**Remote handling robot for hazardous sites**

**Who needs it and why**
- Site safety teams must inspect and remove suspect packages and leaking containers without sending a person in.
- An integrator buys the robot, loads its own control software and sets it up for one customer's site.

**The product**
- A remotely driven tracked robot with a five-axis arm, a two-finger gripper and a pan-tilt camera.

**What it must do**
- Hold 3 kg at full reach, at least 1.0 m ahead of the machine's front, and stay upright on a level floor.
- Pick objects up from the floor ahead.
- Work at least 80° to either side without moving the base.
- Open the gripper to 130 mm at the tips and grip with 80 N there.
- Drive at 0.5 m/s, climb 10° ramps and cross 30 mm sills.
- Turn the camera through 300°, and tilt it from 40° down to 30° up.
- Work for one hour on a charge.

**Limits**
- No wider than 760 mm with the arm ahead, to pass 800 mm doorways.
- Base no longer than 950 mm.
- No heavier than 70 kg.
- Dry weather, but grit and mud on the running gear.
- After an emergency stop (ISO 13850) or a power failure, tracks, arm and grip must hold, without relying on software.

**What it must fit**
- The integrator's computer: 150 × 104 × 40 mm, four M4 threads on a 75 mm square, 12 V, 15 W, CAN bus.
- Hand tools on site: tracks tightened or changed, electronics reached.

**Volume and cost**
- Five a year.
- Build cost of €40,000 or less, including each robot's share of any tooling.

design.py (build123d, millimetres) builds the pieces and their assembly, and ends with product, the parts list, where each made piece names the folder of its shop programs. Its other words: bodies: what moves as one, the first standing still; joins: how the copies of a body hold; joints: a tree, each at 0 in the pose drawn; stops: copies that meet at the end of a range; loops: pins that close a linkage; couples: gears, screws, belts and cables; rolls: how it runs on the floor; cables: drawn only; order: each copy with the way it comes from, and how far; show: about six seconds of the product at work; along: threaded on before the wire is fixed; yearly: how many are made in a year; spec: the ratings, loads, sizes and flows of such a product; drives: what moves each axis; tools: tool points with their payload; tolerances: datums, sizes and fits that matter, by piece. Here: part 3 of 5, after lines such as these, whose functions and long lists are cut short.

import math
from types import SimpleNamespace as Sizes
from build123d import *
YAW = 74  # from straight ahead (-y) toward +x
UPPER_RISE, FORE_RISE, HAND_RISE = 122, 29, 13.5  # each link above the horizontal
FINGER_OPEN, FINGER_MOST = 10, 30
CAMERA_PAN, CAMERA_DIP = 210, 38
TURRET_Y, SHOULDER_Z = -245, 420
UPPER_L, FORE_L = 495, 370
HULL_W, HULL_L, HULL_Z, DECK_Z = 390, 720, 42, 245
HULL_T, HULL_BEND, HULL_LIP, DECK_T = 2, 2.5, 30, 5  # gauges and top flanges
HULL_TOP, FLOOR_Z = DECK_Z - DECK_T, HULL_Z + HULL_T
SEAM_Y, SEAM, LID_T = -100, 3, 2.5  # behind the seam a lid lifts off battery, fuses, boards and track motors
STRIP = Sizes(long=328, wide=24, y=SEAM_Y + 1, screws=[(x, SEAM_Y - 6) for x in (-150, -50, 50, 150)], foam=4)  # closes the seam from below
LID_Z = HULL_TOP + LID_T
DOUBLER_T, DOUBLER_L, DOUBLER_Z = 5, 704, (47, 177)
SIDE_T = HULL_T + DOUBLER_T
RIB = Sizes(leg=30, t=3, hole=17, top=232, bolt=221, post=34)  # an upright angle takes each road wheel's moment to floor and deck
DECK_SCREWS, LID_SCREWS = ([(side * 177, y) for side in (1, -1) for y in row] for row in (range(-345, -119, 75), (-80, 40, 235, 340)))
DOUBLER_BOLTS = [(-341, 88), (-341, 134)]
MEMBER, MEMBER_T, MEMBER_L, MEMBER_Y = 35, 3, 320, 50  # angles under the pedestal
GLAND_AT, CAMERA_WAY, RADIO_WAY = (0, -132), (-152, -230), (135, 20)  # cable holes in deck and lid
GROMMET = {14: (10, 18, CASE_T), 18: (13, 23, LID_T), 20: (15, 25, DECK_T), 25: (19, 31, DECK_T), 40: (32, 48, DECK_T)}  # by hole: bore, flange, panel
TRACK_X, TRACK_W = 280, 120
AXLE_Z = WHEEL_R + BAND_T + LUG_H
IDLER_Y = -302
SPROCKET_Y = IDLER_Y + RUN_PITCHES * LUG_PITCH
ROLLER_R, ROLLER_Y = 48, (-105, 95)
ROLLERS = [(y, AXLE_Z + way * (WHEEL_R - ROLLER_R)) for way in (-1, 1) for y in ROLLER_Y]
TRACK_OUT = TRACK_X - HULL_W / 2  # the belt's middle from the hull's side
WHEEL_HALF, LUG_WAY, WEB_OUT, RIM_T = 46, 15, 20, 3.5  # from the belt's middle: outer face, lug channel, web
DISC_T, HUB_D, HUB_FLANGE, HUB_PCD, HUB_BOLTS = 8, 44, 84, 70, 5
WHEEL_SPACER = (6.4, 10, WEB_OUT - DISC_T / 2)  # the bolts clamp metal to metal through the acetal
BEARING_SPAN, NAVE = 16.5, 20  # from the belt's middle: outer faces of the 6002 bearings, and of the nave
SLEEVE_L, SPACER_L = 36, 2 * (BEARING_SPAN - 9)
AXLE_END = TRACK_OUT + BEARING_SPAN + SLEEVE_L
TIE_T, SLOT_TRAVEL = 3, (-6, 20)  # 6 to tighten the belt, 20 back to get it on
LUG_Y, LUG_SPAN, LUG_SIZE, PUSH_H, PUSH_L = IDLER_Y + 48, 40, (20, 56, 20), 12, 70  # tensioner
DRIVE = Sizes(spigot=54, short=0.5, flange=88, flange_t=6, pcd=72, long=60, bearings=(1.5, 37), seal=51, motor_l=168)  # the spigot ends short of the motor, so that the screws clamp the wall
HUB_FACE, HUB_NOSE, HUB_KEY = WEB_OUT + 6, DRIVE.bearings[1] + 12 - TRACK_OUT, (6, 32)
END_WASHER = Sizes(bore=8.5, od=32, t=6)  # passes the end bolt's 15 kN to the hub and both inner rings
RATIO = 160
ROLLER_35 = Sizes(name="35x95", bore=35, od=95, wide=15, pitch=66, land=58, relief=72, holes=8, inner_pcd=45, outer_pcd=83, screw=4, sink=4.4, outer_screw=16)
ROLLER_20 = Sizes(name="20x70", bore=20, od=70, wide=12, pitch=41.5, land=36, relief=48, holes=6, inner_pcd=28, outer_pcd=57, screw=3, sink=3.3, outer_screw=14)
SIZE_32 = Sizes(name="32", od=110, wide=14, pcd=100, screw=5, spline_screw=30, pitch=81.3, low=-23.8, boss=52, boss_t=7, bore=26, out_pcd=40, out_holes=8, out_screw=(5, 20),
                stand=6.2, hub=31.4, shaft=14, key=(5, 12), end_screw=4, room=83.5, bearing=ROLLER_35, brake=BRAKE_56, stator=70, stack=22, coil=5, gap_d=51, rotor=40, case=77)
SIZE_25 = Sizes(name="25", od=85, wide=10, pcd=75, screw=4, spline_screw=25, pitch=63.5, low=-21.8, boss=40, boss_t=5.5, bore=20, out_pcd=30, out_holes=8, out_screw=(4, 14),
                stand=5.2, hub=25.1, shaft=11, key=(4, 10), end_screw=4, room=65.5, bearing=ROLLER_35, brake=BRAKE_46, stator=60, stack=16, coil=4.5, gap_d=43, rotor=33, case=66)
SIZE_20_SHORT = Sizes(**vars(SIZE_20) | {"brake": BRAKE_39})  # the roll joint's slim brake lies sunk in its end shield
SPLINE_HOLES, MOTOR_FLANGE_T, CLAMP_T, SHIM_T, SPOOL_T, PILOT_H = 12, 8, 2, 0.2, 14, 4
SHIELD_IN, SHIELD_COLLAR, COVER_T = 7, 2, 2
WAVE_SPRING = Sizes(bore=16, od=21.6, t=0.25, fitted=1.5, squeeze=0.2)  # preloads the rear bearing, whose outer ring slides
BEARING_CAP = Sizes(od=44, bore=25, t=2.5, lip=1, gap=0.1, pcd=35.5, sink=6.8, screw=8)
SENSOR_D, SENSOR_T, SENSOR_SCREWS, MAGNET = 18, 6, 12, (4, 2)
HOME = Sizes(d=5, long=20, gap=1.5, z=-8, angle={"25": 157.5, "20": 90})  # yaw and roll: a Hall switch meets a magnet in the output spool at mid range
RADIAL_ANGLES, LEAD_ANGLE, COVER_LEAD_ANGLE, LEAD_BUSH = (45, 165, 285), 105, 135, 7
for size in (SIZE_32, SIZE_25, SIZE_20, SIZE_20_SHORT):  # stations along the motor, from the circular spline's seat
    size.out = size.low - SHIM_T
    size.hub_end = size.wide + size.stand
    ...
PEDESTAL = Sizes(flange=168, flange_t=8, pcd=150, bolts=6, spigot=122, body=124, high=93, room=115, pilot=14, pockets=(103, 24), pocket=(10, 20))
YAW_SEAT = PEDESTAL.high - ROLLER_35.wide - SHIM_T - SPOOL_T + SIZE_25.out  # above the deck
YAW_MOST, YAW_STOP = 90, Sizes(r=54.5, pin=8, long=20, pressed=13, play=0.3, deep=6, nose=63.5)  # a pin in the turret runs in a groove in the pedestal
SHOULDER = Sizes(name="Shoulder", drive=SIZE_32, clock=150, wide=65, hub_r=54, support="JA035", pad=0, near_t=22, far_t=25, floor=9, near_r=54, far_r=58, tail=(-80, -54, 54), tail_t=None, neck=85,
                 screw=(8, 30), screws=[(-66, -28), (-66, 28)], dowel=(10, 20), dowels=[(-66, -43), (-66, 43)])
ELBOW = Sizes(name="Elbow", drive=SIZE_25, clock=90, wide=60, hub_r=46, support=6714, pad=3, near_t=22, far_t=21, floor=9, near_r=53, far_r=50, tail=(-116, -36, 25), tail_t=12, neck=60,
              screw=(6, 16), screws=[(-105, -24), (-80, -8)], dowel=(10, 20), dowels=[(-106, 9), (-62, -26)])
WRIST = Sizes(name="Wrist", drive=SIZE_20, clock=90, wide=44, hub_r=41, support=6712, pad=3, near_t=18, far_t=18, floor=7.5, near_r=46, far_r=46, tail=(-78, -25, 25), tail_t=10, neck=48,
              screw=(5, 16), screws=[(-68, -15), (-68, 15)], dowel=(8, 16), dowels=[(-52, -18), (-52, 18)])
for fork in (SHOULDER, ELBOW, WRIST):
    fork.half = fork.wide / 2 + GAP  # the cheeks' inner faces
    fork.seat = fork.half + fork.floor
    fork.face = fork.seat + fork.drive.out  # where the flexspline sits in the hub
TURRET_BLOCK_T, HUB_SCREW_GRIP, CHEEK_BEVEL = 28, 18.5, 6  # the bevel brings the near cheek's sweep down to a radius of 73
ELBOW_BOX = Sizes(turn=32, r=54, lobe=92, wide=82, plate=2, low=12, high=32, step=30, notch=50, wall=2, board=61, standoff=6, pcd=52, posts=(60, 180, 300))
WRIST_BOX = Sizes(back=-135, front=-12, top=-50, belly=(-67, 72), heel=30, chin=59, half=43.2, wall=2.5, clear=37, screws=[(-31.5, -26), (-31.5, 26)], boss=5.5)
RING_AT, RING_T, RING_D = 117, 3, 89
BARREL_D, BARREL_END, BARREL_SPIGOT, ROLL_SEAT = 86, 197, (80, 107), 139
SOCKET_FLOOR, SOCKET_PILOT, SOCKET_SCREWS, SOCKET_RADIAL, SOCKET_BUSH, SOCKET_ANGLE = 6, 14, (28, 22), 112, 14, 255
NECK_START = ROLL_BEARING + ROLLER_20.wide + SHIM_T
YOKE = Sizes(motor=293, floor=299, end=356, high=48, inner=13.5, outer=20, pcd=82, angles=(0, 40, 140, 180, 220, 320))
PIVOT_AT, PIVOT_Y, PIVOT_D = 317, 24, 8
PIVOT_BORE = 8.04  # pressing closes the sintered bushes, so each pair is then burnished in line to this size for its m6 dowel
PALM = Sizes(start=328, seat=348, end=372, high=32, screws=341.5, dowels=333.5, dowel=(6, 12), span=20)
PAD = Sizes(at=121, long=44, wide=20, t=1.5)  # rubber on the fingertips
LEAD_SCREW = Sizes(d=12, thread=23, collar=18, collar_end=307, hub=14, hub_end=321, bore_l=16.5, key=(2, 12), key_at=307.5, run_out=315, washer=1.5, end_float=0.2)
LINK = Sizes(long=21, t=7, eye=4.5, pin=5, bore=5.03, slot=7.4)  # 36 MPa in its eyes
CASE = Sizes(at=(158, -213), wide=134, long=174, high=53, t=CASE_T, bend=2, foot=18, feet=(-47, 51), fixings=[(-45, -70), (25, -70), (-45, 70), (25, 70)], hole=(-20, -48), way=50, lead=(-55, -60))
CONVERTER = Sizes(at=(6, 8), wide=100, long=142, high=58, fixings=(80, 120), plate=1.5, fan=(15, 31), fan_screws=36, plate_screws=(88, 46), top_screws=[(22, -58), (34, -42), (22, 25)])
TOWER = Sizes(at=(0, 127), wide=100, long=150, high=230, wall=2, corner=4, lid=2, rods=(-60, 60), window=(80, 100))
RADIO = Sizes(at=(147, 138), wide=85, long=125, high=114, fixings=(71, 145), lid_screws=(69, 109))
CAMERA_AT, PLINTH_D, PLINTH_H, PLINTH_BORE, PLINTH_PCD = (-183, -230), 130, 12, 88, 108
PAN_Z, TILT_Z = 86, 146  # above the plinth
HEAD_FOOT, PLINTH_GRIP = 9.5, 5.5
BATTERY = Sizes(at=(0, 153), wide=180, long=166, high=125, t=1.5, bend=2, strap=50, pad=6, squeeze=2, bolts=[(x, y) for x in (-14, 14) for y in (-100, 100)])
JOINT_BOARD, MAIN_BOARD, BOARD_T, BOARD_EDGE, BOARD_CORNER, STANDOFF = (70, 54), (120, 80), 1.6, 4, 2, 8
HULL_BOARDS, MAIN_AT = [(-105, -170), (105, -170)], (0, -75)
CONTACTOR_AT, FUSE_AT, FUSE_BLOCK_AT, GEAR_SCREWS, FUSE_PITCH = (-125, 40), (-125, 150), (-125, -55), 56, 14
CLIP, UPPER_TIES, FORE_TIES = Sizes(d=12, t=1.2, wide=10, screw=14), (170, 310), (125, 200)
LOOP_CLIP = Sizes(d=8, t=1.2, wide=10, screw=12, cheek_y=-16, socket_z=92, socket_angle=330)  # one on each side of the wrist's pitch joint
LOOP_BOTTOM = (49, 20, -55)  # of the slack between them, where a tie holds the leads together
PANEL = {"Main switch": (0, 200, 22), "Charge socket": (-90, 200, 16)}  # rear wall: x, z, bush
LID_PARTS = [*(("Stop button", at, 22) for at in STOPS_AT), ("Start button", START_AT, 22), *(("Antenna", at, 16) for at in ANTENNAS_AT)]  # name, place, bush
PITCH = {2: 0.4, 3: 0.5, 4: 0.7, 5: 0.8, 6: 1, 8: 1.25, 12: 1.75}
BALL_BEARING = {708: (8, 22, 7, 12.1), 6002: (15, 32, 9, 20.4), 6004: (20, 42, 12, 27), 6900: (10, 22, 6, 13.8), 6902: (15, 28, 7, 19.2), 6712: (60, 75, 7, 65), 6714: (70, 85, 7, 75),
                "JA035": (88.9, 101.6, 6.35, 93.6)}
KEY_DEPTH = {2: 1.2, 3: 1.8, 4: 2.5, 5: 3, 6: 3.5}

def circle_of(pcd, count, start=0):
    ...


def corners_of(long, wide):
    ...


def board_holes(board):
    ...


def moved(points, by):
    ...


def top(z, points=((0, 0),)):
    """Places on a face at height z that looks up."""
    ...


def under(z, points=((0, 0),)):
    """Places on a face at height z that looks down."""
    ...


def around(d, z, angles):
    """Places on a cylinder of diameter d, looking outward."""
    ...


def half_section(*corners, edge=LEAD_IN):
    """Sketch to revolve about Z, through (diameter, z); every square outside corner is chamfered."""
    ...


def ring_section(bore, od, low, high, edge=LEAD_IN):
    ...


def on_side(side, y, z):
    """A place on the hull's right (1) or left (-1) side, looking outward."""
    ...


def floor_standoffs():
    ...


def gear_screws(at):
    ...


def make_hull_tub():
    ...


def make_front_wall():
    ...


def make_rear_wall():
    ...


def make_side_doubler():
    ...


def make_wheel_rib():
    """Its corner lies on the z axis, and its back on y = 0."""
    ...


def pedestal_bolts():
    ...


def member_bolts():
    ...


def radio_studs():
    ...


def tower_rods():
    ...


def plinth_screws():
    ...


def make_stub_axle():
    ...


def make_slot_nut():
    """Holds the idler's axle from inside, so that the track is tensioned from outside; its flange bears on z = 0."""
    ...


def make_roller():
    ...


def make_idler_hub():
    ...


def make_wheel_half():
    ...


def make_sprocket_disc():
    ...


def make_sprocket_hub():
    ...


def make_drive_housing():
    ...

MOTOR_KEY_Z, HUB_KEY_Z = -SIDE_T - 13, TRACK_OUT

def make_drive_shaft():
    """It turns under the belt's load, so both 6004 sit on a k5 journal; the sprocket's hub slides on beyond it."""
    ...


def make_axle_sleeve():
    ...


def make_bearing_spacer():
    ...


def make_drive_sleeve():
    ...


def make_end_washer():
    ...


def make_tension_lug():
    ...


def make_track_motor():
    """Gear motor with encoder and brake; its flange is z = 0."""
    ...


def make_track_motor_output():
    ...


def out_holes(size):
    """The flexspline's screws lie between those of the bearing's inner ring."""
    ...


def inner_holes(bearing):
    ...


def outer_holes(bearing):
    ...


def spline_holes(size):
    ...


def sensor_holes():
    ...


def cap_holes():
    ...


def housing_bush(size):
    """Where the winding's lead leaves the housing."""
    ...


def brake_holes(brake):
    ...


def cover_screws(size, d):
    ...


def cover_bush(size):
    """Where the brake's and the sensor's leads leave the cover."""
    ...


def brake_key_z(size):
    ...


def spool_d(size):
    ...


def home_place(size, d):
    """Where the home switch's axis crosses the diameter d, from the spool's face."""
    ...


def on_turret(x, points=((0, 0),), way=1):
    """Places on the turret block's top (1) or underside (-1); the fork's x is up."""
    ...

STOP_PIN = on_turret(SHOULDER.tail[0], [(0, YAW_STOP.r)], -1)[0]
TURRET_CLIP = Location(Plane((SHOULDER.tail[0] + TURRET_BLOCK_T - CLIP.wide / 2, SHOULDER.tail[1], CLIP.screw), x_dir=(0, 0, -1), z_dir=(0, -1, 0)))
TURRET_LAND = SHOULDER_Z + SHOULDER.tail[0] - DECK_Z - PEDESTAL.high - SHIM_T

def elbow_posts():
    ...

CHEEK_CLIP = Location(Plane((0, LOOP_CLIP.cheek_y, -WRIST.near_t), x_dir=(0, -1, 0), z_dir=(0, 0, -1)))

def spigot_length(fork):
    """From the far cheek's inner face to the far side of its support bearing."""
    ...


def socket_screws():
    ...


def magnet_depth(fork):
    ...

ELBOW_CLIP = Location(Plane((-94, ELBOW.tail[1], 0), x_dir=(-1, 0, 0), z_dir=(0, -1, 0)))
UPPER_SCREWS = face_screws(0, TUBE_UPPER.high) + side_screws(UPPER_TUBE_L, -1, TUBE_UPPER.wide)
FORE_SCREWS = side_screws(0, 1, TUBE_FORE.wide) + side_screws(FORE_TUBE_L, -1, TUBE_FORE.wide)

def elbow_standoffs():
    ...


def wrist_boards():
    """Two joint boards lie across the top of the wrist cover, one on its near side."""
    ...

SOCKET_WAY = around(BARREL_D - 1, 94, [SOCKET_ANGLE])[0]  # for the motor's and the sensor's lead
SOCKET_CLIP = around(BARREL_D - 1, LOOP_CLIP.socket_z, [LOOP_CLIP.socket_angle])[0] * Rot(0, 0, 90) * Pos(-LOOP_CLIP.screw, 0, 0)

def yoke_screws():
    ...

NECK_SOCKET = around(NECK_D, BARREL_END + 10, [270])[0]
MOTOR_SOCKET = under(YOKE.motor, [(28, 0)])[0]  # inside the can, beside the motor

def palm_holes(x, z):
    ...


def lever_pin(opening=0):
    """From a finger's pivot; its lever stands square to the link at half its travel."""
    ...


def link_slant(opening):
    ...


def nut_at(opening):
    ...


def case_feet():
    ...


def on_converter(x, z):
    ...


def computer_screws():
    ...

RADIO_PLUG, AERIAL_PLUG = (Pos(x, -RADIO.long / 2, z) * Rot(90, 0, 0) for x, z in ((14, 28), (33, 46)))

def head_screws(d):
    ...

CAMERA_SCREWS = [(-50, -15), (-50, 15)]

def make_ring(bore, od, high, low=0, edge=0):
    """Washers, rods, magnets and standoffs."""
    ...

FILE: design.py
def make_bearing_ring(number, outer):
    """The row of balls is drawn as a rib in the outer ring, which runs in the inner ring's groove"""
    bore, od, wide, land = BALL_BEARING[number]
    back, d, ball = (od, land + 0.2, wide / 3) if outer else (bore, land, wide / 3 + 0.1)
    low, high = (wide - ball) / 2, (wide + ball) / 2
    with BuildPart() as ring:
        revolve(half_section((back, 0), (d, 0), (d, low), (d - 1.4, low), (d - 1.4, high), (d, high), (d, wide), (back, wide), edge=0.15), Axis.Z)
    return ring.part


def make_wave_spring():
    """Drawn with two waves"""
    s = WAVE_SPRING
    rise = s.fitted + s.squeeze - s.t
    wave = [(-s.od, rise), (-s.bore / 2, rise), (-s.bore / 8, 0), (s.bore / 8, 0), (s.bore / 2, rise), (s.od, rise)]
    with BuildPart() as spring:
        revolve(ring_section(s.bore, s.od, 0, rise + s.t, 0), Axis.Z)
        with BuildSketch(Plane.XZ):
            Polygon(*wave, *moved(wave[::-1], (0, s.t)), align=None)
        extrude(amount=s.od, both=True, mode=Mode.INTERSECT)
    return spring.part


def make_circlip(groove, t, wide):
    with BuildPart() as clip:
        with BuildSketch():
            Circle(groove / 2)
            Circle(groove / 2 - wide, mode=Mode.SUBTRACT)
            Rectangle(7, groove, align=(Align.CENTER, Align.MAX), mode=Mode.SUBTRACT)
        extrude(amount=t)
    return clip.part


def make_shaft_seal(shaft, bore, wide):
    od, t = bore + 0.2, min(2, wide / 3)  # the rubber case is pressed in
    with BuildPart() as seal:
        revolve(half_section((od, 0), (od, wide), (shaft + t, wide), (shaft, wide / 3), (shaft + t, t / 2), (shaft + 2 * t, t / 2), (shaft + 2 * t, wide - t), (od - 2 * t, wide - t), (od - 2 * t, 0), edge=0.3), Axis.Z)
    return seal.part


def make_key(width, long):
    """Lies along z on the floor of its keyway, x = 0."""
    with BuildPart() as key:
        with BuildSketch(Plane.YZ):
            SlotOverall(long, width, rotation=90)
        extrude(amount=width)
    return key.part


def make_bush():
    with BuildPart() as bush:
        revolve(half_section((PIVOT_BORE, -6), (12.04, -6), (12.04, 0), (16, 0), (16, 2), (PIVOT_BORE, 2), edge=0.4), Axis.Z)
    return bush.part


# ================================================================ Assembly: every copy, its body and its step
PLACES, BODIES, JOINS, ORDER, SCREWS = {}, {"frame": []}, [], [], {}
JOINTS, STOPS, LOOPS, COUPLES, DRIVES = [], [], [], [], []
X, Y, Z, BACK = (1, 0, 0), (0, 1, 0), (0, 0, 1), (0, 0, -1)
STANDARD = {"Cap screw": "ISO4762", "Button screw": "ISO7380", "Countersunk screw": "ISO10642", "Bolt": "ISO4017"}


def point(frame, *at):
    return [round(v, 6) for v in (frame * Pos(*at)).position] if at else point(frame, 0, 0, 0)


def heading(frame, way):
    return [round(v, 9) for v in (frame * Pos(*way)).position - frame.position]


def place(name, at, body):
    PLACES.setdefault(name, []).append(at)
    BODIES.setdefault(body, []).append(copy := f"{name}-{len(PLACES[name])}")
    return copy


def put(copies, frame, steps, way=Z, travel=60):
    steps.append({"put": copies, "from": heading(frame, way), "travel": travel})


def fit(name, places, body, steps=ORDER, way=Z, travel=60):
    """Places copies that each come in along their own axis; those that come the same way share a step."""
    ways, copies = {}, []
    for at in places if isinstance(places, list) else [places]:
        copies.append(place(name, at, body))
        ways.setdefault(tuple(heading(at, way)), []).append(copies[-1])
    steps.extend({"put": some, "from": list(came), "travel": travel} for came, some in ways.items())
    return copies if isinstance(places, list) else copies[0]


def on(frame, places):
    return [frame * at for at in places]


def screws(kind, d, long, places, body, steps=ORDER, travel=0):
    """A screw that ends in a tapped hole goes in with medium thread locker."""
    name = f"{kind} M{d}x{long}"
    SCREWS[name] = f"{STANDARD[kind.removeprefix('Bright ').capitalize()]} M{d}x{long}"
    return fit(name, places, body, steps, travel=travel or long + 12)


def nuts(d, places, body, steps=ORDER, kind="Lock nut"):
    return fit(f"{kind} M{d}", places, body, steps, travel=2 * d + 24)


def fit_grommets(hole, places, steps):
    fit(f"Grommet {hole}x{GROMMET[hole][0]}", places, "frame", steps, travel=15)


def fit_clip(at, body):
    fit("Cable clip", at, body, travel=20)
    screws("Button screw", 4, 10, at * Pos(CLIP.screw, 0, 2 * CLIP.t), body)


def join(copies, to, how):
    JOINS.extend([copy, to, how] for copy in (copies if isinstance(copies, list) else [copies]))


def group(name, built, frame, steps=ORDER, way=Z, travel=150):
    ORDER.append({"group": name, "steps": built})
    put([f"@{name}"], frame, steps, way, travel)


def bearing(name, at, outer_body, inner_body, steps, way=Z, travel=70):
    rings = [place(f"{name} outer ring", at, outer_body), place(f"{name} inner ring", at, inner_body)]
    put(rings, at, steps, way, travel)
    return rings


def key(width, long, shaft, d, z, body, steps, end=1):
    steps.append({"put": [place(f"Key {width}x{long}", shaft * Pos(d / 2 - KEY_DEPTH[width], 0, z), body)], "path": [heading(shaft, (KEY_DEPTH[width] + 0.2, 0, 0)), heading(shaft, (0, 0, end * 60))]})


def hinge(name, parent, child, frame, way=Z, span=None):
    JOINTS.append({"name": name, "type": "hinge", "on": parent, "moves": child, "at": point(frame), "axis": heading(frame, way), **({"range": list(span)} if span else {})})


def build_hull():
    tub = fit("Hull tub", Pos(), "frame")
    join(fit("Front wall", Pos(0, HULL_T - HULL_L / 2, 0) * Rot(90, 0, 0), "frame"), tub, "weld")  # TIG, from outside
    join(fit("Rear wall", Pos(0, HULL_L / 2, 0) * Rot(90, 0, 0), "frame", way=BACK), tub, "weld")
    join(fit("Standoff M3x8", top(HULL_Z, floor_standoffs()), "frame", travel=10), tub, "press")
    for side in (1, -1):
        clinched = [place("Clinch nut M5", at, "frame") for at in under(HULL_TOP - HULL_T, [p for p in DECK_SCREWS + LID_SCREWS if p[0] * side > 0])]
        ORDER.append({"put": clinched, "path": [[0, 0, -5], [-side * HULL_LIP, 0, 0], [0, 0, 30]]})
        join(clinched, tub, "press")
        doubler = place("Side doubler", Pos(side * (HULL_W / 2 - HULL_T - DOUBLER_T / 2) - DOUBLER_T / 2, 0, 0) * Plane.YZ.location, "frame")
        ORDER.append({"put": [doubler], "path": [[-side * HULL_LIP, 0, 0], [0, 0, 220]]})
        bolts = [on_side(side, *at) for at in DOUBLER_BOLTS]
        screws("Bright button screw", 6, 16, bolts, "frame")
        nuts(6, [at * under(-SIDE_T)[0] for at in bolts], "frame")
        for y in ROLLER_Y:
            rib = place("Wheel rib", Pos(side * (HULL_W / 2 - SIDE_T), y, 0) * Rot(0, 0, 90 * side) * Pos(-RIB.hole, 0, 0), "frame")
            ORDER.append({"put": [rib], "path": [[-side * HULL_LIP, 0, 0], [0, 0, 220]]})
        bolts = [on_side(side, y, RIB.bolt) for y in ROLLER_Y]
        screws("Button screw", 6, 20, bolts, "frame")
        nuts(6, [at * under(-SIDE_T - RIB.t)[0] for at in bolts], "frame")


def fit_axle(wall):
    fit("Stub axle", wall, "frame")
    fit("Washer M12", wall * under(-SIDE_T - RIB.t)[0], "frame", travel=35)
    nuts(12, wall * under(-SIDE_T - RIB.t - 2.5)[0], "frame")


def fit_nave(name, body, middle, built):
    """Two bearings and their spacer go in from one side, behind a circlip."""
    nave = fit(name, middle, body, built)
    for z in (-BEARING_SPAN, None, BEARING_SPAN - 9):
        if z is None:
            fit("Bearing spacer", middle * Pos(0, 0, -SPACER_L / 2), "frame", built, travel=80)
        else:
            join(bearing("Bearing 6002", middle * Pos(0, 0, z), body, "frame", built, travel=80)[0], nave, "press")
    join(fit("Circlip 32", middle * Pos(0, 0, BEARING_SPAN), body, built, travel=30), nave, "snap")
    return nave


def fit_wheel_half(middle, body, built, way=Z):
    half = fit("Wheel half", middle, body, built, way, 100)
    fit("Wheel spacer", on(middle, top(DISC_T / 2, circle_of(HUB_PCD, HUB_BOLTS))), body, built, way, 70)
    return half


def bolt_wheel(middle, body, built, head):
    """The inner half closes the wheel."""
    fit_wheel_half(middle * Rot(180, 0, 0), body, built)
    bolts = circle_of(HUB_PCD, HUB_BOLTS)
    screws("Cap screw", 6, 55, on(middle, top(head, bolts)), body, built)
    fit("Washer M6", on(middle, under(-WEB_OUT, bolts)), body, built, travel=30)
    nuts(6, on(middle, under(-WEB_OUT - 1.6, bolts)), body, built)


def build_track(side, name):
    # drive: housing, shaft and bearings as one cartridge, then the motor from inside
    wall, sprocket, built = on_side(side, SPROCKET_Y, AXLE_Z), f"{name} sprocket", []
    housing, inner_rings = fit("Drive housing", wall, "frame", built), []
    for z in DRIVE.bearings[::-1]:
        inner_rings.append(bearing("Bearing 6004", wall * Pos(0, 0, z), "frame", sprocket, built, BACK)[1])
        if z > DRIVE.bearings[0]:
            fit("Drive sleeve", wall * Pos(0, 0, DRIVE.bearings[0] + 12), sprocket, built, BACK)
    join(fit("Circlip 42", wall * Pos(0, 0, DRIVE.bearings[0] - 1.75), "frame", built, BACK, 20), housing, "snap")
    join(inner_rings, fit("Drive shaft", wall, sprocket, built, BACK, 140), "press")  # a tube through the housing's nose backs the inner rings
    join(fit("Shaft seal 30x47", wall * Pos(0, 0, DRIVE.seal), "frame", built, travel=70), housing, "press")
    key(5, 20, wall, 14, MOTOR_KEY_Z, sprocket, built, -1)
    key(6, 32, wall, 20, HUB_KEY_Z - 10, sprocket, built)
    group(f"{name} cartridge", built, wall, travel=50)
    motor = [place("Track motor", wall * Pos(0, 0, -SIDE_T), "frame"), place("Track motor output", wall * Pos(0, 0, -SIDE_T), sprocket)]
    ORDER.append({"put": motor, "path": [[-side * 29, 0, 0], [0, 0, 220]]})
    screws("Cap screw", 6, 25, on(wall, top(DRIVE.flange_t, circle_of(DRIVE.pcd, 4, 45))), "frame")
    middle, built = wall * Pos(0, 0, TRACK_OUT), []
    fit("Sprocket hub", middle, sprocket, built)
    drum = fit_wheel_half(middle, sprocket, built, BACK)
    disc = fit("Sprocket disc", middle * Pos(0, 0, -DISC_T / 2), sprocket, built, BACK)
    bolt_wheel(middle, sprocket, built, HUB_FACE)
    group(sprocket, built, wall, travel=100)
    fit("End washer", middle * Pos(0, 0, HUB_FACE), sprocket, travel=30)
    screws("Bolt", 8, 20, middle * Pos(0, 0, HUB_FACE + END_WASHER.t), sprocket)
    hinge(f"{name} track", "frame", sprocket, Pos(middle.position), X)
    DRIVES.append({"joint": f"{name} track", "by": motor, "rated": 25, "peak": 45, "speed": 360, "brake": True})  # the controller holds each motor to 18 A

    # idler with its tensioner, road wheels and return rollers
    idler_wall, lug = on_side(side, IDLER_Y, AXLE_Z), on_side(side, LUG_Y, AXLE_Z)
    fit("Slot nut", idler_wall * Pos(0, 0, -SIDE_T) * Rot(0, 0, 90 - 90 * side), "frame", way=BACK, travel=30)
    fit("Stub axle", idler_wall, "frame")
    fit("Tension lug", lug, "frame")
    bolts = [(0, -LUG_SPAN / 2), (0, LUG_SPAN / 2)]
    screws("Cap screw", 6, 35, on(lug, top(LUG_SIZE[2], bolts)), "frame")
    nuts(6, on(lug, under(-SIDE_T, bolts)), "frame")
    along = Pos(side * (HULL_W / 2 + PUSH_H), 0, AXLE_Z) * Rot(-90, 0, 0)
    nuts(8, along * Pos(0, 0, LUG_Y + LUG_SIZE[0] / 2), "frame", kind="Nut")  # jams the push bolt
    screws("Bolt", 8, PUSH_L, along * Pos(0, 0, IDLER_Y + 10 + PUSH_L), "frame")
    wheels = {f"{name} idler": idler_wall, **{f"{name} roller {k + 1}": on_side(side, *at) for k, at in enumerate(ROLLERS)}}
    rims = {}
    for body, wall in wheels.items():
        middle, built = wall * Pos(0, 0, TRACK_OUT), []
        if wall is idler_wall:
            fit_nave("Idler hub", body, middle, built)
            rims[body] = fit_wheel_half(middle, body, built)
            fit("Washer M6", on(middle, top(WEB_OUT, circle_of(HUB_PCD, HUB_BOLTS))), body, built, travel=30)
            bolt_wheel(middle, body, built, WEB_OUT + 1.6)
        else:
            fit_axle(wall)
            rims[body] = fit_nave("Roller", body, middle, built)
        group(body, built, wall, travel=110)
        fit("Axle sleeve", middle * Pos(0, 0, BEARING_SPAN), "frame", travel=40)
        hinge(body, "frame", body, Pos(middle.position), X)
    slope = math.degrees(math.atan2(ROLLERS[0][1] - AXLE_Z, ROLLERS[0][0] - IDLER_Y))
    fit("Tie plate", idler_wall * Pos(0, 0, AXLE_END) * Rot(0, 0, 90 - side * (90 - slope)), "frame")
    for k, wall in enumerate(wheels.values()):
        end = wall * Pos(0, 0, AXLE_END + TIE_T * (k < 2))
        bright = k in (1, 2)  # the road wheels
        fit("Bright washer 8x24" if bright else "Washer 8x24", end, "frame", travel=20)
        screws("Bright bolt" if bright else "Bolt", 8, 20, end * Pos(0, 0, 2), "frame")
    belt = place("Track", Pos(side * TRACK_X, IDLER_Y, AXLE_Z) * Plane.YZ.location, "frame")
    ORDER.append({"put": [belt], "in_place": "wound"})  # it is endless, and is levered over the wheels with the idler drawn back
    COUPLES.extend({"follows": body, "drive": f"{name} track", "between": [rim, disc], "belt": belt} for body, rim in rims.items())
    return [f"{name} track", drum]

def fit_board(name, board, at, body, steps=ORDER):
    pcb = fit(name, at, body, steps, travel=30)
    screws("Cap screw", 3, 6, on(at, top(BOARD_T, board_holes(board))), body, steps)
    return pcb


def bolt_to_floor(points, z):
    screws("Button screw", 5, 16, under(HULL_Z, points), "frame")
    nuts(5, top(z, points), "frame")


def build_electrics():
    for at in HULL_BOARDS:
        fit_board("Joint board", JOINT_BOARD, Pos(*at, HULL_Z + STANDOFF), "frame")
    fit_board("Main board", MAIN_BOARD, Pos(*MAIN_AT, HULL_Z + STANDOFF), "frame")
    for name, at in (("Contactor", CONTACTOR_AT), ("Fuse holder", FUSE_AT), ("Fuse block", FUSE_BLOCK_AT)):
        fit(name, Pos(*at, FLOOR_Z), "frame", travel=220)
        bolt_to_floor(gear_screws(at), FLOOR_Z + 4)
    fit("Battery tray", Pos(*BATTERY.at, FLOOR_Z), "frame", travel=220)
    tray, built = Pos(*BATTERY.at, FLOOR_Z + BATTERY.t), []
    fit("Battery", tray, "frame", travel=220)
    strap = fit("Battery strap", tray, "frame", built)
    join(fit("Battery pad", tray * Pos(0, 0, BATTERY.high - BATTERY.squeeze), "frame", built, BACK, 140), strap, "glue")  # squeezed by a third
    group("strap", built, tray, travel=220)
    bolt_to_floor(moved(BATTERY.bolts, BATTERY.at), FLOOR_Z + 2 * BATTERY.t)
    for name, (x, z, bush) in PANEL.items():
        at = Pos(x, HULL_L / 2, z) * Rot(-90, 0, 0)
        fit(name, at, "frame")
        fit(f"Panel nut M{bush}", at * under(-HULL_T)[0], "frame", travel=50)


def fit_flexspline(size, turned, body, steps):
    """turned: the circular spline's seat, with the output's heading."""
    fit(f"Friction shim {size.name}", turned * Pos(0, 0, size.out), body, steps, travel=90)
    cup = fit(f"Flexspline {size.name}", turned, body, steps, travel=90)
    fit(f"Clamp ring {size.name}", turned * Pos(0, 0, size.low + size.boss_t), body, steps, travel=90)
    screws("Cap screw", *size.out_screw, on(turned, top(size.low + size.boss_t + CLAMP_T, out_holes(size))), body, steps)
    return cup


def fit_sensor(back, body, steps, wall, long):
    fit("Angle sensor", back, body, steps)
    screws("Cap screw", 2, long, on(back, under(-wall, sensor_holes())), body, steps)


def fit_motor(name, size, seat, parent, cup, steps, rated, peak, speed):
    """Circular spline, then the motor with its wave generator as one unit."""
    n, brake, rotor, built, turning, cover = size.name, size.brake, f"{name} rotor", [], [], []
    short, fast = " short" * bool(brake.sunk), " fast" * (size is SIZE_20_SHORT)
    fit(f"Circular spline {n}", seat, parent, steps, travel=70)
    housing = fit(f"Motor housing {n}", seat, parent, built)
    join(fit("Lead bush", seat * housing_bush(size), parent, built, travel=8), housing, "glue")  # bedded in silicone; the leads' crimped contacts pass it, and are snapped into their plugs after
    front_ring = bearing("Bearing 6902", seat * Pos(0, 0, size.front), parent, rotor, built)[1]
    fit("Bearing cap", seat * Pos(0, 0, size.cap_z), parent, built)
    screws("Countersunk screw", 3, BEARING_CAP.screw, on(seat, top(size.cap_z, cap_holes())), parent, built, travel=60)
    stator = fit(f"Stator {n}{fast}", seat * Pos(0, 0, size.stack_z), parent, built)
    shaft = fit(f"Rotor shaft {n}{short}", seat, rotor, turning)
    magnets = fit(f"Rotor {n}{fast}", seat * Pos(0, 0, size.stack_z), rotor, turning, travel=100)
    rear_ring = bearing("Bearing 6900", seat * Pos(0, 0, size.shield), parent, rotor, turning)[1]
    group(rotor, turning, seat, built, travel=90)
    join([front_ring, rear_ring], shaft, "press")  # a tube through the seal's bore backs the front ring
    fit("Wave spring", seat * Pos(0, 0, size.shield + 6 - WAVE_SPRING.squeeze), parent, built)
    fit(f"End shield {n}{short}", seat, parent, built, travel=70)
    screws("Button screw", 3, 8, on(seat, around(size.case, size.shield + SHIELD_IN / 2, RADIAL_ANGLES)), parent, built)
    JOINS.extend([[stator, housing, "glue"], [magnets, shaft, "glue"]])
    at = seat * Pos(0, 0, size.brake_z)
    key(2, brake.key, seat, brake.bore, brake_key_z(size), rotor, built)
    put([place(f"Brake {brake.name}", at, parent), place(f"Brake disc {brake.name}", at, rotor)], at, built)
    screws("Cap screw", 3, brake.screw, on(at, top(brake.long, brake_holes(brake))), parent, built)
    carrier = fit(f"Magnet carrier{short}", seat * Pos(0, 0, size.shaft_end), rotor, built, travel=25)
    join(carrier, shaft, "glue")
    join(fit("Sensor magnet", seat * Pos(0, 0, size.magnet_z - MAGNET[1]), rotor, built, travel=10), carrier, "glue")
    can = fit(f"Motor cover {n}{short}", seat, parent, cover)
    join(fit("Lead bush", seat * cover_bush(size), parent, cover, travel=8), can, "glue")
    fit_sensor(seat * under(size.cover_end - COVER_T)[0], parent, cover, COVER_T, 6)
    group(f"{name} cover", cover, seat, built, travel=60)
    screws("Button screw", 3, 6 if short else 8, on(seat, cover_screws(size, brake.can + 2 * COVER_T)), parent, built)
    fit("Seal sleeve", seat * Pos(0, 0, size.hub_end), rotor, built, BACK, 40)
    join(fit("Shaft seal 18x24", seat * Pos(0, 0, size.seal_z), parent, built, BACK, 40), housing, "press")  # flush, with its lip toward the grease
    key(*size.key, seat, size.shaft, size.hub_end / 2 + 0.2, rotor, built, -1)
    plug = fit(f"Wave generator {n}", seat, rotor, built, BACK, 30)
    washer = 1.5 if size is SIZE_32 else 1
    fit({"32": "Washer 4x20", "25": "Washer 4x16", "20": "Washer 3x12"}[n], seat * under(0)[0], rotor, built, travel=10)
    screws("Cap screw", size.end_screw, 8, seat * under(-washer)[0], rotor, built)
    group(f"{name} motor", built, seat, steps, travel=80)
    screws("Cap screw", size.screw, size.spline_screw, on(seat, top(size.wide + MOTOR_FLANGE_T, spline_holes(size))), parent, steps, travel=130)
    JOINTS.append({**next(j for j in JOINTS if j["name"] == name), "name": rotor, "moves": rotor, "range": None})
    del JOINTS[-1]["range"]
    COUPLES.append({"follows": rotor, "drive": name, "ratio": -RATIO, "between": [plug, cup], "unit": True})
    DRIVES.append({"joint": name, "by": [stator, magnets], "rated": rated, "peak": peak, "speed": speed, "brake": True})


def fit_roller_bearing(roller, fixed, turned, parent, child, steps):
    put([place(f"Roller bearing {roller.name} outer ring", fixed, parent), place(f"Roller bearing {roller.name} inner ring", turned, child)], fixed, steps)
    screws("Cap screw", roller.screw, roller.outer_screw, on(fixed, top(roller.wide - roller.sink, outer_holes(roller))), parent, steps)


def home_switch(size, seat):
    """Its sensing face, looking outward."""
    return seat * Pos(0, 0, size.out) * home_place(size, spool_d(size) + 2 * HOME.gap)


def build_in_line(name, size, seat, turned, housing, parent, child, steps, *ratings):
    """A joint whose next link continues along the axis: yaw and roll."""
    roller, face, built = size.bearing, turned * Pos(0, 0, size.out), []
    flipped = under(size.out - SPOOL_T - SHIM_T)[0]
    fit_roller_bearing(roller, seat * flipped, turned * flipped, parent, child, steps)
    fit(f"Ring shim {roller.name}", face * Pos(0, 0, -SPOOL_T - SHIM_T), child, steps, travel=100)
    spool = fit(f"Output spool {size.name}", face, child, built)
    join(fit("Home magnet", face * home_place(size, spool_d(size)) * Pos(0, 0, -MAGNET[1] - 0.2), child, built, travel=10), spool, "glue")
    group(f"{name} spool", built, face, steps, travel=100)
    screws("Cap screw", roller.screw, 16, on(face, top(-roller.screw - 0.5, inner_holes(roller))), child, steps)
    join(fit("Home switch", home_switch(size, seat), parent, steps, travel=40), housing, "glue")
    fit_motor(name, size, seat, parent, fit_flexspline(size, turned, child, steps), steps, *ratings)


def motor_seat(fixed, fork):
    return fixed * Pos(0, 0, fork.seat) * Rot(0, 0, fork.clock)


def build_fork(name, fork, fixed, turned, parent, child, block, steps, *ratings):
    """After the near cheek, the bearing, hub, flexspline, far cheek and motor go on from one side."""
    size, roller, d = fork.drive, fork.drive.bearing, fork.screw[0]
    head = fork.half + (fork.tail_t or 0) - d - 0.5
    dowel = f"Dowel {fork.dowel[0]}x{fork.dowel[1]}"
    join(fit(dowel, on(fixed, [*top(fork.half - fork.dowel[1] / 2, fork.dowels), *under(fork.dowel[1] / 2 - fork.half, fork.dowels)]), parent, steps, travel=20), block, "press")
    fit(f"{fork.name} near cheek", fixed * Pos(0, 0, -fork.half), parent, steps, BACK, 30)
    screws("Cap screw", *fork.screw, on(fixed, under(-head - (0 if fork.tail_t else fork.near_t), fork.screws)), parent, steps)
    fit_sensor(fixed * Pos(0, 0, -fork.half - roller.wide - 1), parent, steps, fork.near_t - roller.wide - 1, 8 if fork is WRIST else 10)
    low = Pos(0, 0, -fork.half - roller.wide)
    fit_roller_bearing(roller, fixed * low, turned * low, parent, child, steps)
    built = []
    hub = fit(f"{fork.name} hub", turned, child, built)
    join(fit("Sensor magnet", turned * Pos(0, 0, -fork.half - magnet_depth(fork)), child, built, BACK, 10), hub, "glue")
    join(bearing(f"Bearing {fork.support}", turned * Pos(0, 0, fork.half - spigot_length(fork)), child, parent, built, travel=20)[0], hub, "press")
    group(f"{name} hub", built, turned, steps, travel=100)
    screws("Cap screw", roller.screw, 30, on(turned, top(HUB_SCREW_GRIP - fork.half, inner_holes(roller))), child, steps)
    cup = fit_flexspline(size, turned * Pos(0, 0, fork.seat), child, steps)
    fit(f"{fork.name} far cheek", fixed * Pos(0, 0, fork.half), parent, steps)
    screws("Cap screw", *fork.screw, on(fixed, top(head + (0 if fork.tail_t else fork.far_t), fork.screws)), parent, steps)
    fit_motor(name, size, motor_seat(fixed, fork), parent, cup, steps, *ratings)
    return hub


# Link frames: x runs along the link, z along the pitch axes toward the motors.
TURRET = Pos(0, TURRET_Y, 0) * Rot(0, 0, YAW - 90)
SHOULDER_FORK = TURRET * Pos(0, 0, SHOULDER_Z) * Rot(-90, 0, 0) * Rot(0, 0, -90)
UPPER_ARM = SHOULDER_FORK * Rot(0, 0, 90 - UPPER_RISE)
ELBOW_FORK = UPPER_ARM * Pos(UPPER_L, 0, 0)
FOREARM = ELBOW_FORK * Rot(0, 0, UPPER_RISE - FORE_RISE)
WRIST_FORK = FOREARM * Pos(FORE_L, 0, 0)
WRIST_LINK = WRIST_FORK * Rot(0, 0, FORE_RISE - HAND_RISE)
HAND = WRIST_LINK * Rot(0, 90, 0)
YAW_MOTOR, ROLL_MOTOR = Pos(0, TURRET_Y, 0) * Rot(0, 0, -90) * under(DECK_Z + YAW_SEAT)[0], HAND * under(ROLL_SEAT)[0]
LOOP_CLIPS = {"forearm": WRIST_FORK * Pos(0, 0, -WRIST.half) * CHEEK_CLIP, "wrist": HAND * SOCKET_CLIP}
ELBOW_PLATE = ELBOW_FORK * Rot(0, 0, 180 + ELBOW_BOX.turn) * under(-ELBOW.half - ELBOW.near_t)[0]
ELBOW_BOARD = ELBOW_PLATE * Pos(ELBOW_BOX.board, 0, ELBOW_BOX.standoff) * Rot(0, 0, -90)  # its bus plugs stand at the notch
HEAD = Pos(*CAMERA_AT, DECK_Z + PLINTH_H)
PAN = HEAD * Rot(0, 0, CAMERA_PAN)
TILT = PAN * Pos(0, 0, TILT_Z) * Rot(0, CAMERA_DIP, 0)
CASE_BASE = Pos(*CASE.at, DECK_Z)
CONVERTER_BASE = CASE_BASE * Pos(*CONVERTER.at, CASE.high)


def build_camera():
    built = []
    fit("Camera plinth", HEAD, "frame")
    screws("Cap screw", 4, 10, on(HEAD, top(PLINTH_GRIP - PLINTH_H, plinth_screws())), "frame")
    head = [place("Pan base", HEAD, "frame"), place("Pan table", PAN, "camera table"), place("Tilt platform", TILT, "camera")]
    put(head, HEAD, built)
    put([place(name, TILT * Pos(0, 0, 20), "camera") for name in ("Camera", "Sun shield")], TILT, built)
    screws("Cap screw", 4, 12, on(TILT, under(14, CAMERA_SCREWS)), "camera", built)
    group("camera", built, HEAD)
    screws("Button screw", 4, 30, on(HEAD, head_screws(PLINTH_D)), "frame", travel=32)
    hinge("camera pan", "frame", "camera table", HEAD, Z, (-175, 175))
    hinge("camera tilt", "camera table", "camera", TILT, (0, -1, 0), (CAMERA_DIP - 45, CAMERA_DIP + 38))
    JOINTS[-1]["after"] = {"camera pan": 270 - CAMERA_PAN}  # it tilts fully when it looks ahead; turned outward, its tail would meet an upper arm that leans back over it
    DRIVES.extend([{"joint": "camera pan", "by": head[:2], "rated": 2, "peak": 3, "speed": 20}, {"joint": "camera tilt", "by": head[1:], "rated": 2, "peak": 3, "speed": 10}])


def build_deck():
    built, middle = [], Pos(0, TURRET_Y, 0)
    deck = fit("Deck", Pos(0, 0, HULL_TOP), "frame", built)
    fit("Seam strip", Pos(0, 0, HULL_TOP - HULL_T), "frame", built, BACK)
    screws("Button screw", 4, 6, under(HULL_TOP - HULL_T, STRIP.screws), "frame", built)
    join(fit("Seam foam", Pos(0, SEAM_Y + STRIP.foam / 2, HULL_TOP), "frame", built), deck, "glue")  # the lid's edge squeezes it by a quarter
    fit("Cross member", [middle * Rot(0, 0, a) * under(HULL_TOP, [(0, MEMBER_Y + MEMBER)])[0] for a in (0, 180)], "frame", built)
    screws("Countersunk screw", 5, 16, on(middle, top(DECK_Z, member_bolts())), "frame", built)
    nuts(5, on(middle, under(HULL_TOP - MEMBER_T, member_bolts())), "frame", built)
    pedestal = fit("Pedestal", middle * Pos(0, 0, DECK_Z), "frame", built)
    screws("Bright button screw", 8, 30, on(middle, top(DECK_Z + PEDESTAL.flange_t, pedestal_bolts())), "frame", built)
    nuts(8, [middle * under(HULL_TOP - MEMBER_T * (abs(y) > 1), [(x, y)])[0] for x, y in pedestal_bolts()], "frame", built)
    hinge("yaw", "frame", "turret", TURRET * Pos(0, 0, DECK_Z + PEDESTAL.high), Z, (-YAW_MOST - YAW, YAW_MOST - YAW))  # the controller stops a degree short of the pin's ends
    build_in_line("yaw", SIZE_25, YAW_MOTOR, TURRET * under(DECK_Z + YAW_SEAT)[0], pedestal, "frame", "turret", built, 67, 130, 15)
    fit_grommets(25, top(DECK_Z, [GLAND_AT]), built)
    fit_grommets(20, top(DECK_Z, [CAMERA_WAY]), built)
    fit_grommets(40, top(DECK_Z, moved([CASE.hole], CASE.at)), built)
    group("deck", built, Pos(), travel=150)
    screws("Countersunk screw", 5, 12, top(DECK_Z, DECK_SCREWS), "frame")


def build_lid():
    """It goes on last and comes off first, with computer and video transmitter on it."""
    built, radio = [], Pos(*RADIO.at, LID_Z)
    lid = fit("Rear lid", Pos(0, 0, HULL_TOP), "frame", built)
    join(fit("Stud M4x15", top(HULL_TOP, radio_studs()), "frame", built, BACK, 20), lid, "press")
    fit_grommets(18, top(LID_Z, [RADIO_WAY]), built)
    for name, at, bush in LID_PARTS:
        fit(name, Pos(*at, LID_Z), "frame", built)
        fit(f"Panel nut M{bush}", under(HULL_TOP, [at]), "frame", built, travel=50)
    put([place("Video transmitter", radio, "frame"), place("Video plug", radio * RADIO_PLUG, "frame")], radio, built)
    fit("Washer M4", top(LID_Z + 3, radio_studs()), "frame", built)
    nuts(4, top(LID_Z + 3.8, radio_studs()), "frame", built)
    fit("Aerial plug", radio * AERIAL_PLUG, "frame", built, travel=15)
    build_tower(built)
    group("lid", built, Pos(), travel=80)
    screws("Button screw", 5, 10, top(LID_Z, LID_SCREWS), "frame")


def fix_to_deck(points, z, long, kind="Cap screw"):
    fit("Washer M4", top(z, points), "frame")
    screws(kind, 4, long, top(z + 0.8, points), "frame", travel=60)


def build_deck_boxes():
    fit("Case base", CASE_BASE, "frame")
    fit("Track controller", CASE_BASE * Pos(0, 0, CASE.t), "frame")
    fix_to_deck(moved(CASE.fixings, CASE.at), DECK_Z + CASE.t + 3, 10)
    built = []
    fit("Case cover", CASE_BASE, "frame", built)
    fit_grommets(14, CASE_BASE * Pos(*CASE.lead, CASE.high), built)
    fan = CONVERTER_BASE * on_converter(*CONVERTER.fan)
    put([place("Converter", CONVERTER_BASE, "frame"), place("Converter fan", fan * Pos(0, 0, -8), "frame"), place("Converter guard", fan * Pos(0, 0, -6), "frame"),
         place("Red post", CONVERTER_BASE * on_converter(-29, 41), "frame"), place("Black post", CONVERTER_BASE * on_converter(-29, 18), "frame")], CASE_BASE, built)
    screws("Cap screw", 4, 8, on(CONVERTER_BASE, under(-CASE.t, corners_of(*CONVERTER.fixings))), "frame", built)
    group("converter", built, CASE_BASE, travel=80)
    feet = moved(case_feet(), CASE.at)
    fix_to_deck(feet[:2], DECK_Z + 2 * CASE.t, 8, "Bright cap screw")
    fix_to_deck(feet[2:], DECK_Z + 2 * CASE.t, 10, "Bright cap screw")
    nuts(4, under(DECK_Z, feet[2:]), "frame")


def build_tower(steps):
    tower, built, lid = Pos(*TOWER.at, LID_Z), [], LID_Z + TOWER.high + TOWER.lid
    fit("Computer case", tower, "frame", built)
    fit("Computer", tower * Pos(TOWER.wall - TOWER.wide / 2, 0, 120) * Rot(0, -90, 0), "frame", built, X, 200)
    screws("Button screw", 4, 8, on(tower, computer_screws()), "frame", built)
    group("computer", built, tower, steps)
    fit("Computer lid", tower * Pos(0, 0, TOWER.high), "frame", steps)
    fit("Tie rod", top(lid + 7, tower_rods()), "frame", steps, travel=260)
    nuts(4, top(lid, tower_rods()) + under(HULL_TOP, tower_rods()), "frame", steps)


def fit_tube(name, root, holes, tongue_of, body, steps, way):
    tube = fit(name, root, body, steps, way)
    join(tube, tongue_of, "glue")
    screws("Button screw", 5, 10, on(root, holes), body, steps)
    return tube


def fit_ties(name, link, stations, tube, body, steps):
    for x in stations:
        steps.append({"put": [tie := place(name, link * Pos(x, 0, 0), body)], "in_place": "tied"})
        join(tie, tube, "tie")


def build_turret():
    built = []
    block = fit("Turret block", SHOULDER_FORK, "turret", built)
    pin = fit(f"Dowel {YAW_STOP.pin}x{YAW_STOP.long}", SHOULDER_FORK * STOP_PIN * Pos(0, 0, -YAW_STOP.pressed), "turret", built, travel=20)
    join(pin, block, "press")
    STOPS.extend({"joint": "yaw", "at": k * YAW_MOST - YAW, "between": [pin, "Pedestal-1"]} for k in (-1, 1))
    fit(f"Ring shim {ROLLER_35.name}", TURRET * Pos(0, 0, DECK_Z + PEDESTAL.high), "turret")
    group("turret", built, TURRET)
    screws("Cap screw", 4, 16, on(SHOULDER_FORK, on_turret(SHOULDER.tail[0] - TURRET_LAND + 9.5, inner_holes(ROLLER_35))), "turret")
    fit_clip(SHOULDER_FORK * TURRET_CLIP, "turret")
    return block


def build_arm(block):
    hinge("shoulder", "turret", "upper arm", UPPER_ARM, BACK, (-UPPER_RISE, 160 - UPPER_RISE))
    JOINTS[-1]["after"] = {"yaw": -YAW}  # it leans fully back when the turret faces ahead; turned aside, the camera is in its way
    hub = build_fork("shoulder", SHOULDER, SHOULDER_FORK, UPPER_ARM, "turret", "upper arm", block, ORDER, 156, 250, 10)  # 1.5 N m x 160 x 0.65, which allows for the seals' drag
    root = UPPER_ARM * Pos(SHOULDER.neck, 0, 0)
    upper = fit_tube("Upper arm tube", root, UPPER_SCREWS[:8], hub, "upper arm", ORDER, X)
    block = fit("Elbow block", ELBOW_FORK, "upper arm", way=X)
    join(block, upper, "glue")
    screws("Button screw", 5, 10, on(root, UPPER_SCREWS[8:]), "upper arm")
    included = 180 - UPPER_RISE + FORE_RISE
    hinge("elbow", "upper arm", "forearm", FOREARM, BACK, (25 - included, 180 - included))
    hub = build_fork("elbow", ELBOW, ELBOW_FORK, FOREARM, "upper arm", "forearm", block, ORDER, 67, 176, 12)
    fit_clip(ELBOW_FORK * ELBOW_CLIP, "upper arm")
    built = []
    plate = fit("Elbow plate", ELBOW_PLATE, "upper arm", built)
    join(fit("Standoff M3x6", on(ELBOW_PLATE, top(0, elbow_standoffs())), "upper arm", built, travel=10), plate, "press")
    fit_board("Joint board", JOINT_BOARD, ELBOW_BOARD, "upper arm", built)
    fit("Elbow cover", ELBOW_PLATE * Pos(0, 0, ELBOW_BOX.plate), "upper arm", built)
    group("elbow box", built, ELBOW_PLATE, travel=30)
    screws("Countersunk screw", 3, 16, on(ELBOW_PLATE, top(ELBOW_BOX.plate + ELBOW_BOX.low - 3, elbow_posts())), "upper arm")

    # the forearm is built aside, so that its cover slides on over the free end of the tube
    built, root = [], FOREARM * Pos(ELBOW.neck, 0, 0)
    block = fit("Wrist block", WRIST_FORK, "forearm", built)
    fore = fit_tube("Forearm tube", root, FORE_SCREWS[4:], block, "forearm", built, (-1, 0, 0))
    bent = FORE_RISE - HAND_RISE
    hinge("wrist pitch", "forearm", "wrist", WRIST_LINK, BACK, (bent - 60, bent + 60))
    build_fork("wrist pitch", WRIST, WRIST_FORK, WRIST_LINK, "forearm", "wrist", block, built, 40, 70, 30)
    fit("Wrist cover", WRIST_FORK, "forearm", built, (-1, 0, 0), 320)
    screws("Button screw", 3, 8, on(WRIST_FORK, top(WRIST_BOX.half, WRIST_BOX.screws) + under(-WRIST_BOX.half, WRIST_BOX.screws)), "forearm", built)
    for at in on(WRIST_FORK, wrist_boards()):
        fit("Joint board", at, "forearm", built, travel=20)
        fit("Tapping screw", on(at, top(BOARD_T, board_holes(JOINT_BOARD))), "forearm", built, travel=12)
    group("forearm", built, FOREARM, way=X, travel=60)
    join(fore, hub, "glue")
    screws("Button screw", 5, 10, on(root, FORE_SCREWS[:4]), "forearm")
    fit_ties("Upper arm tie", UPPER_ARM, UPPER_TIES, upper, "upper arm", ORDER)
    fit_ties("Forearm tie", FOREARM, FORE_TIES, fore, "forearm", ORDER)


def build_hand():
    socket = fit("Roll socket", HAND, "wrist")
    join(fit("Socket bush", HAND * SOCKET_WAY, "wrist", travel=8), socket, "glue")
    screws("Cap screw", 4, 10, on(HAND, top(WRIST.neck + SOCKET_FLOOR - 2.5, socket_screws())), "wrist")
    built = []
    barrel = fit("Roll barrel", HAND, "wrist", built)
    hinge("wrist roll", "wrist", "hand", HAND * Pos(0, 0, NECK_START), Z, (-180, 180))
    build_in_line("wrist roll", SIZE_20_SHORT, ROLL_MOTOR, ROLL_MOTOR, barrel, "wrist", "hand", built, 20, 30, 60)  # its board holds the current down, to suit the neck's screws
    join(fit("Shaft seal 50x72", HAND * Pos(0, 0, BARREL_END - 9), "wrist", built, travel=20), barrel, "press")
    fit("Wrist ring", HAND * Pos(0, 0, RING_AT), "wrist", built, BACK, 80)
    group("roll joint", built, HAND, travel=80)
    screws("Button screw", 4, 8, on(HAND, around(BARREL_D - 1, SOCKET_RADIAL, range(0, 360, 60))), "wrist")
    fit(f"Ring shim {ROLLER_20.name}", HAND * Pos(0, 0, NECK_START - SHIM_T), "hand")
    neck = fit("Hand body", HAND, "hand")
    screws("Cap screw", 3, 10, on(HAND, top(NECK_START + 5, inner_holes(ROLLER_20))), "hand")
    fit_plug(HAND * NECK_SOCKET, neck, ORDER)
    for body, at in LOOP_CLIPS.items():
        foot = at * Pos(LOOP_CLIP.screw, 0, 2 * LOOP_CLIP.t)
        fit("Loop clip", at, body, travel=20)
        fit("Washer M4", foot, body, travel=20)
        screws("Button screw", 4, 8, foot * Pos(0, 0, 0.8), body)
    ORDER.append({"put": [place("Loop tie", WRIST_FORK * Pos(*LOOP_BOTTOM) * Rot(0, 90, 0), "forearm")], "in_place": "tied"})


def fit_plug(at, holder, steps):
    pair = [place(name, at, "hand") for name in ("Neck socket", "Neck plug")]
    put(pair, at, steps, travel=20)
    join(pair[0], holder, "glue")


def grip_turn(opening):
    return round((nut_at(opening) - nut_at(FINGER_OPEN)) * 360 / PITCH[LEAD_SCREW.d], 2)


def build_linkage(steps):
    """Nut, links and fingers are pinned together aside; the screw then draws them in between the yoke's cheeks."""
    built, middle, fingers = [], HAND * Pos(0, 0, nut_at(FINGER_OPEN)), {}
    nut = fit("Grip nut", middle, "grip nut", built)
    JOINTS.append({"name": "grip nut", "type": "slide", "on": "hand", "moves": "grip nut", "at": point(middle), "axis": heading(middle, Z)})
    for name, turn in (("lower", 0), ("upper", 180)):
        pivot = HAND * Rot(0, 0, turn) * Pos(0, PIVOT_Y, PIVOT_AT) * Rot(0, -90, 0)
        root, link = pivot * Rot(0, 0, FINGER_OPEN), pivot * Pos(*lever_pin(FINGER_OPEN)) * Rot(0, 0, link_slant(FINGER_OPEN))
        fit("Finger link", link, f"{name} link", built, Y, 20)
        join(fit("Dowel 5x14", link * Pos(LINK.long, 0, -7), "grip nut", built, travel=20), nut, "press")
        finger = fit("Finger", root, f"{name} finger", built, Y, 30)
        join(fit("Dowel 5x22", link * Pos(0, 0, -11), f"{name} finger", built, travel=30), finger, "press")
        join(fit("Finger pad", root * Pos(PAD.at, PAD.t - PIVOT_Y, 0) * Rot(90, 0, 0), f"{name} finger", built, travel=10), finger, "glue")
        hinge(f"{name} finger", "hand", f"{name} finger", root)
        hinge(f"{name} link", "grip nut", f"{name} link", link * Pos(LINK.long, 0, 0))
        LOOPS.append({"between": [f"{name} link", f"{name} finger"], "at": point(link), "axis": heading(link, Z)})
        fingers[f"{name} finger"] = finger, root
    group("linkage", built, HAND, steps, travel=70)
    for body, (finger, root) in fingers.items():
        join(fit("Dowel 8x40", root * Pos(0, 0, -YOKE.outer), body, steps, travel=45), finger, "press")
    return nut


def build_gripper():
    built, face, spindle = [], HAND * Pos(0, 0, YOKE.motor), HAND * Rot(0, 0, 90)
    yoke = fit("Gripper yoke", HAND, "hand", built)
    for k in (1, -1):
        for y in (-PIVOT_Y, PIVOT_Y):
            bush = place("Pivot bush", HAND * Pos(k * YOKE.inner, y, PIVOT_AT) * Rot(0, -90 * k, 0), "hand")
            built.append({"put": [bush], "path": [heading(HAND, (-7 * k, 0, 0)), heading(HAND, (0, 0, 60))]})
            join(bush, yoke, "press")
    fit_plug(HAND * MOTOR_SOCKET, yoke, built)
    motor = [place("Grip motor", face, "hand"), place("Grip motor shaft", spindle * Pos(0, 0, YOKE.motor), "lead screw")]
    put(motor, HAND, built, BACK, 40)
    screws("Cap screw", 3, 12, on(HAND, top(YOKE.floor, circle_of(28, 4, 45))), "hand", built)
    fit("Thrust washer", HAND * Pos(0, 0, YOKE.floor), "hand", built, travel=70)  # takes the screw's thrust on opening, as the palm's bearing does on closing
    key(*LEAD_SCREW.key, spindle, 8, LEAD_SCREW.key_at, "lead screw", built)
    screw = fit("Lead screw", spindle, "lead screw", built, travel=70)
    hinge("grip", "hand", "lead screw", HAND * Pos(0, 0, PIVOT_AT), BACK, (grip_turn(0), grip_turn(FINGER_MOST)))
    nut = build_linkage(built)
    join(bearing("Thrust bearing 708", HAND * Pos(0, 0, PALM.seat), "hand", "lead screw", built, travel=30)[1], screw, "press")
    fit("Palm", HAND, "hand", built, travel=40)
    join(fit("Dowel 6x12", on(HAND, palm_holes(YOKE.outer - PALM.dowel[1], PALM.dowels)), "hand", built, travel=20), yoke, "press")
    screws("Button screw", 5, 12, on(HAND, palm_holes(YOKE.outer, PALM.screws)), "hand", built)
    COUPLES.append({"follows": "grip nut", "drive": "grip", "ratio": PITCH[LEAD_SCREW.d] / 360, "between": [nut, screw]})
    DRIVES.append({"joint": "grip", "by": motor, "rated": 3, "peak": 3, "speed": 480})  # 11 degrees a second at the fingers; the board stops the motor at its rated current on the work, and at half of it on the heels
    STOPS.append({"joint": "grip", "at": grip_turn(FINGER_MOST), "between": ["Finger-1", yoke]})
    group("gripper", built, HAND, travel=120)  # its motor is plugged in before it goes home
    screws("Cap screw", 3, 10, on(HAND, top(YOKE.floor, yoke_screws())), "hand")


def copies(name, piece):
    return [at * piece for at in PLACES[name]]


build_hull()
TRACKS = [build_track(1, "right"), build_track(-1, "left")]
build_electrics()
build_deck()
TURRET_BLOCK = build_turret()
build_camera()
build_arm(TURRET_BLOCK)
build_hand()
build_gripper()
build_deck_boxes()
build_lid()

if __name__ == "__main__":
    assembly = Compound(children=[
        *copies("Hull tub", make_hull_tub()),  # Hull tub
        *copies("Front wall", make_front_wall()),  # Front wall
        *copies("Rear wall", make_rear_wall()),  # Rear wall
        *copies("Side doubler", make_side_doubler()),  # Side doubler
        *copies("Wheel rib", make_wheel_rib()),  # Wheel rib
        *copies("Drive housing", make_drive_housing()),  # Drive housing
        *copies("Bearing 6004 outer ring", make_bearing_ring(6004, True)),  # Bearing 6004 outer ring
        *copies("Bearing 6004 inner ring", make_bearing_ring(6004, False)),  # Bearing 6004 inner ring
        *copies("Drive sleeve", make_drive_sleeve()),  # Drive sleeve
        *copies("Circlip 42", make_circlip(44.5, 1.75, 3.5)),  # Circlip 42
        *copies("Shaft seal 30x47", make_shaft_seal(30, 47, 7)),  # Shaft seal 30x47
        *copies("Drive shaft", make_drive_shaft()),  # Drive shaft
        *copies("Track motor", make_track_motor()),  # Track motor
        *copies("Track motor output", make_track_motor_output()),  # Track motor output
        *copies("Sprocket hub", make_sprocket_hub()),  # Sprocket hub
        *copies("Wheel half", make_wheel_half()),  # Wheel half
        *copies("Wheel spacer", make_ring(*WHEEL_SPACER)),  # Wheel spacer
        *copies("Sprocket disc", make_sprocket_disc()),  # Sprocket disc
        *copies("End washer", make_end_washer()),  # End washer

        *copies("Stub axle", make_stub_axle()),  # Stub axle
        *copies("Slot nut", make_slot_nut()),  # Slot nut
        *copies("Tension lug", make_tension_lug()),  # Tension lug
        *copies("Idler hub", make_idler_hub()),  # Idler hub
        *copies("Bearing 6002 outer ring", make_bearing_ring(6002, True)),  # Bearing 6002 outer ring
        *copies("Bearing 6002 inner ring", make_bearing_ring(6002, False)),  # Bearing 6002 inner ring
        *copies("Bearing spacer", make_bearing_spacer()),  # Bearing spacer
        *copies("Circlip 32", make_circlip(33.7, 1.2, 2.8)),  # Circlip 32
        *copies("Axle sleeve", make_axle_sleeve()),  # Axle sleeve
        *copies("Roller", make_roller()),  # Roller
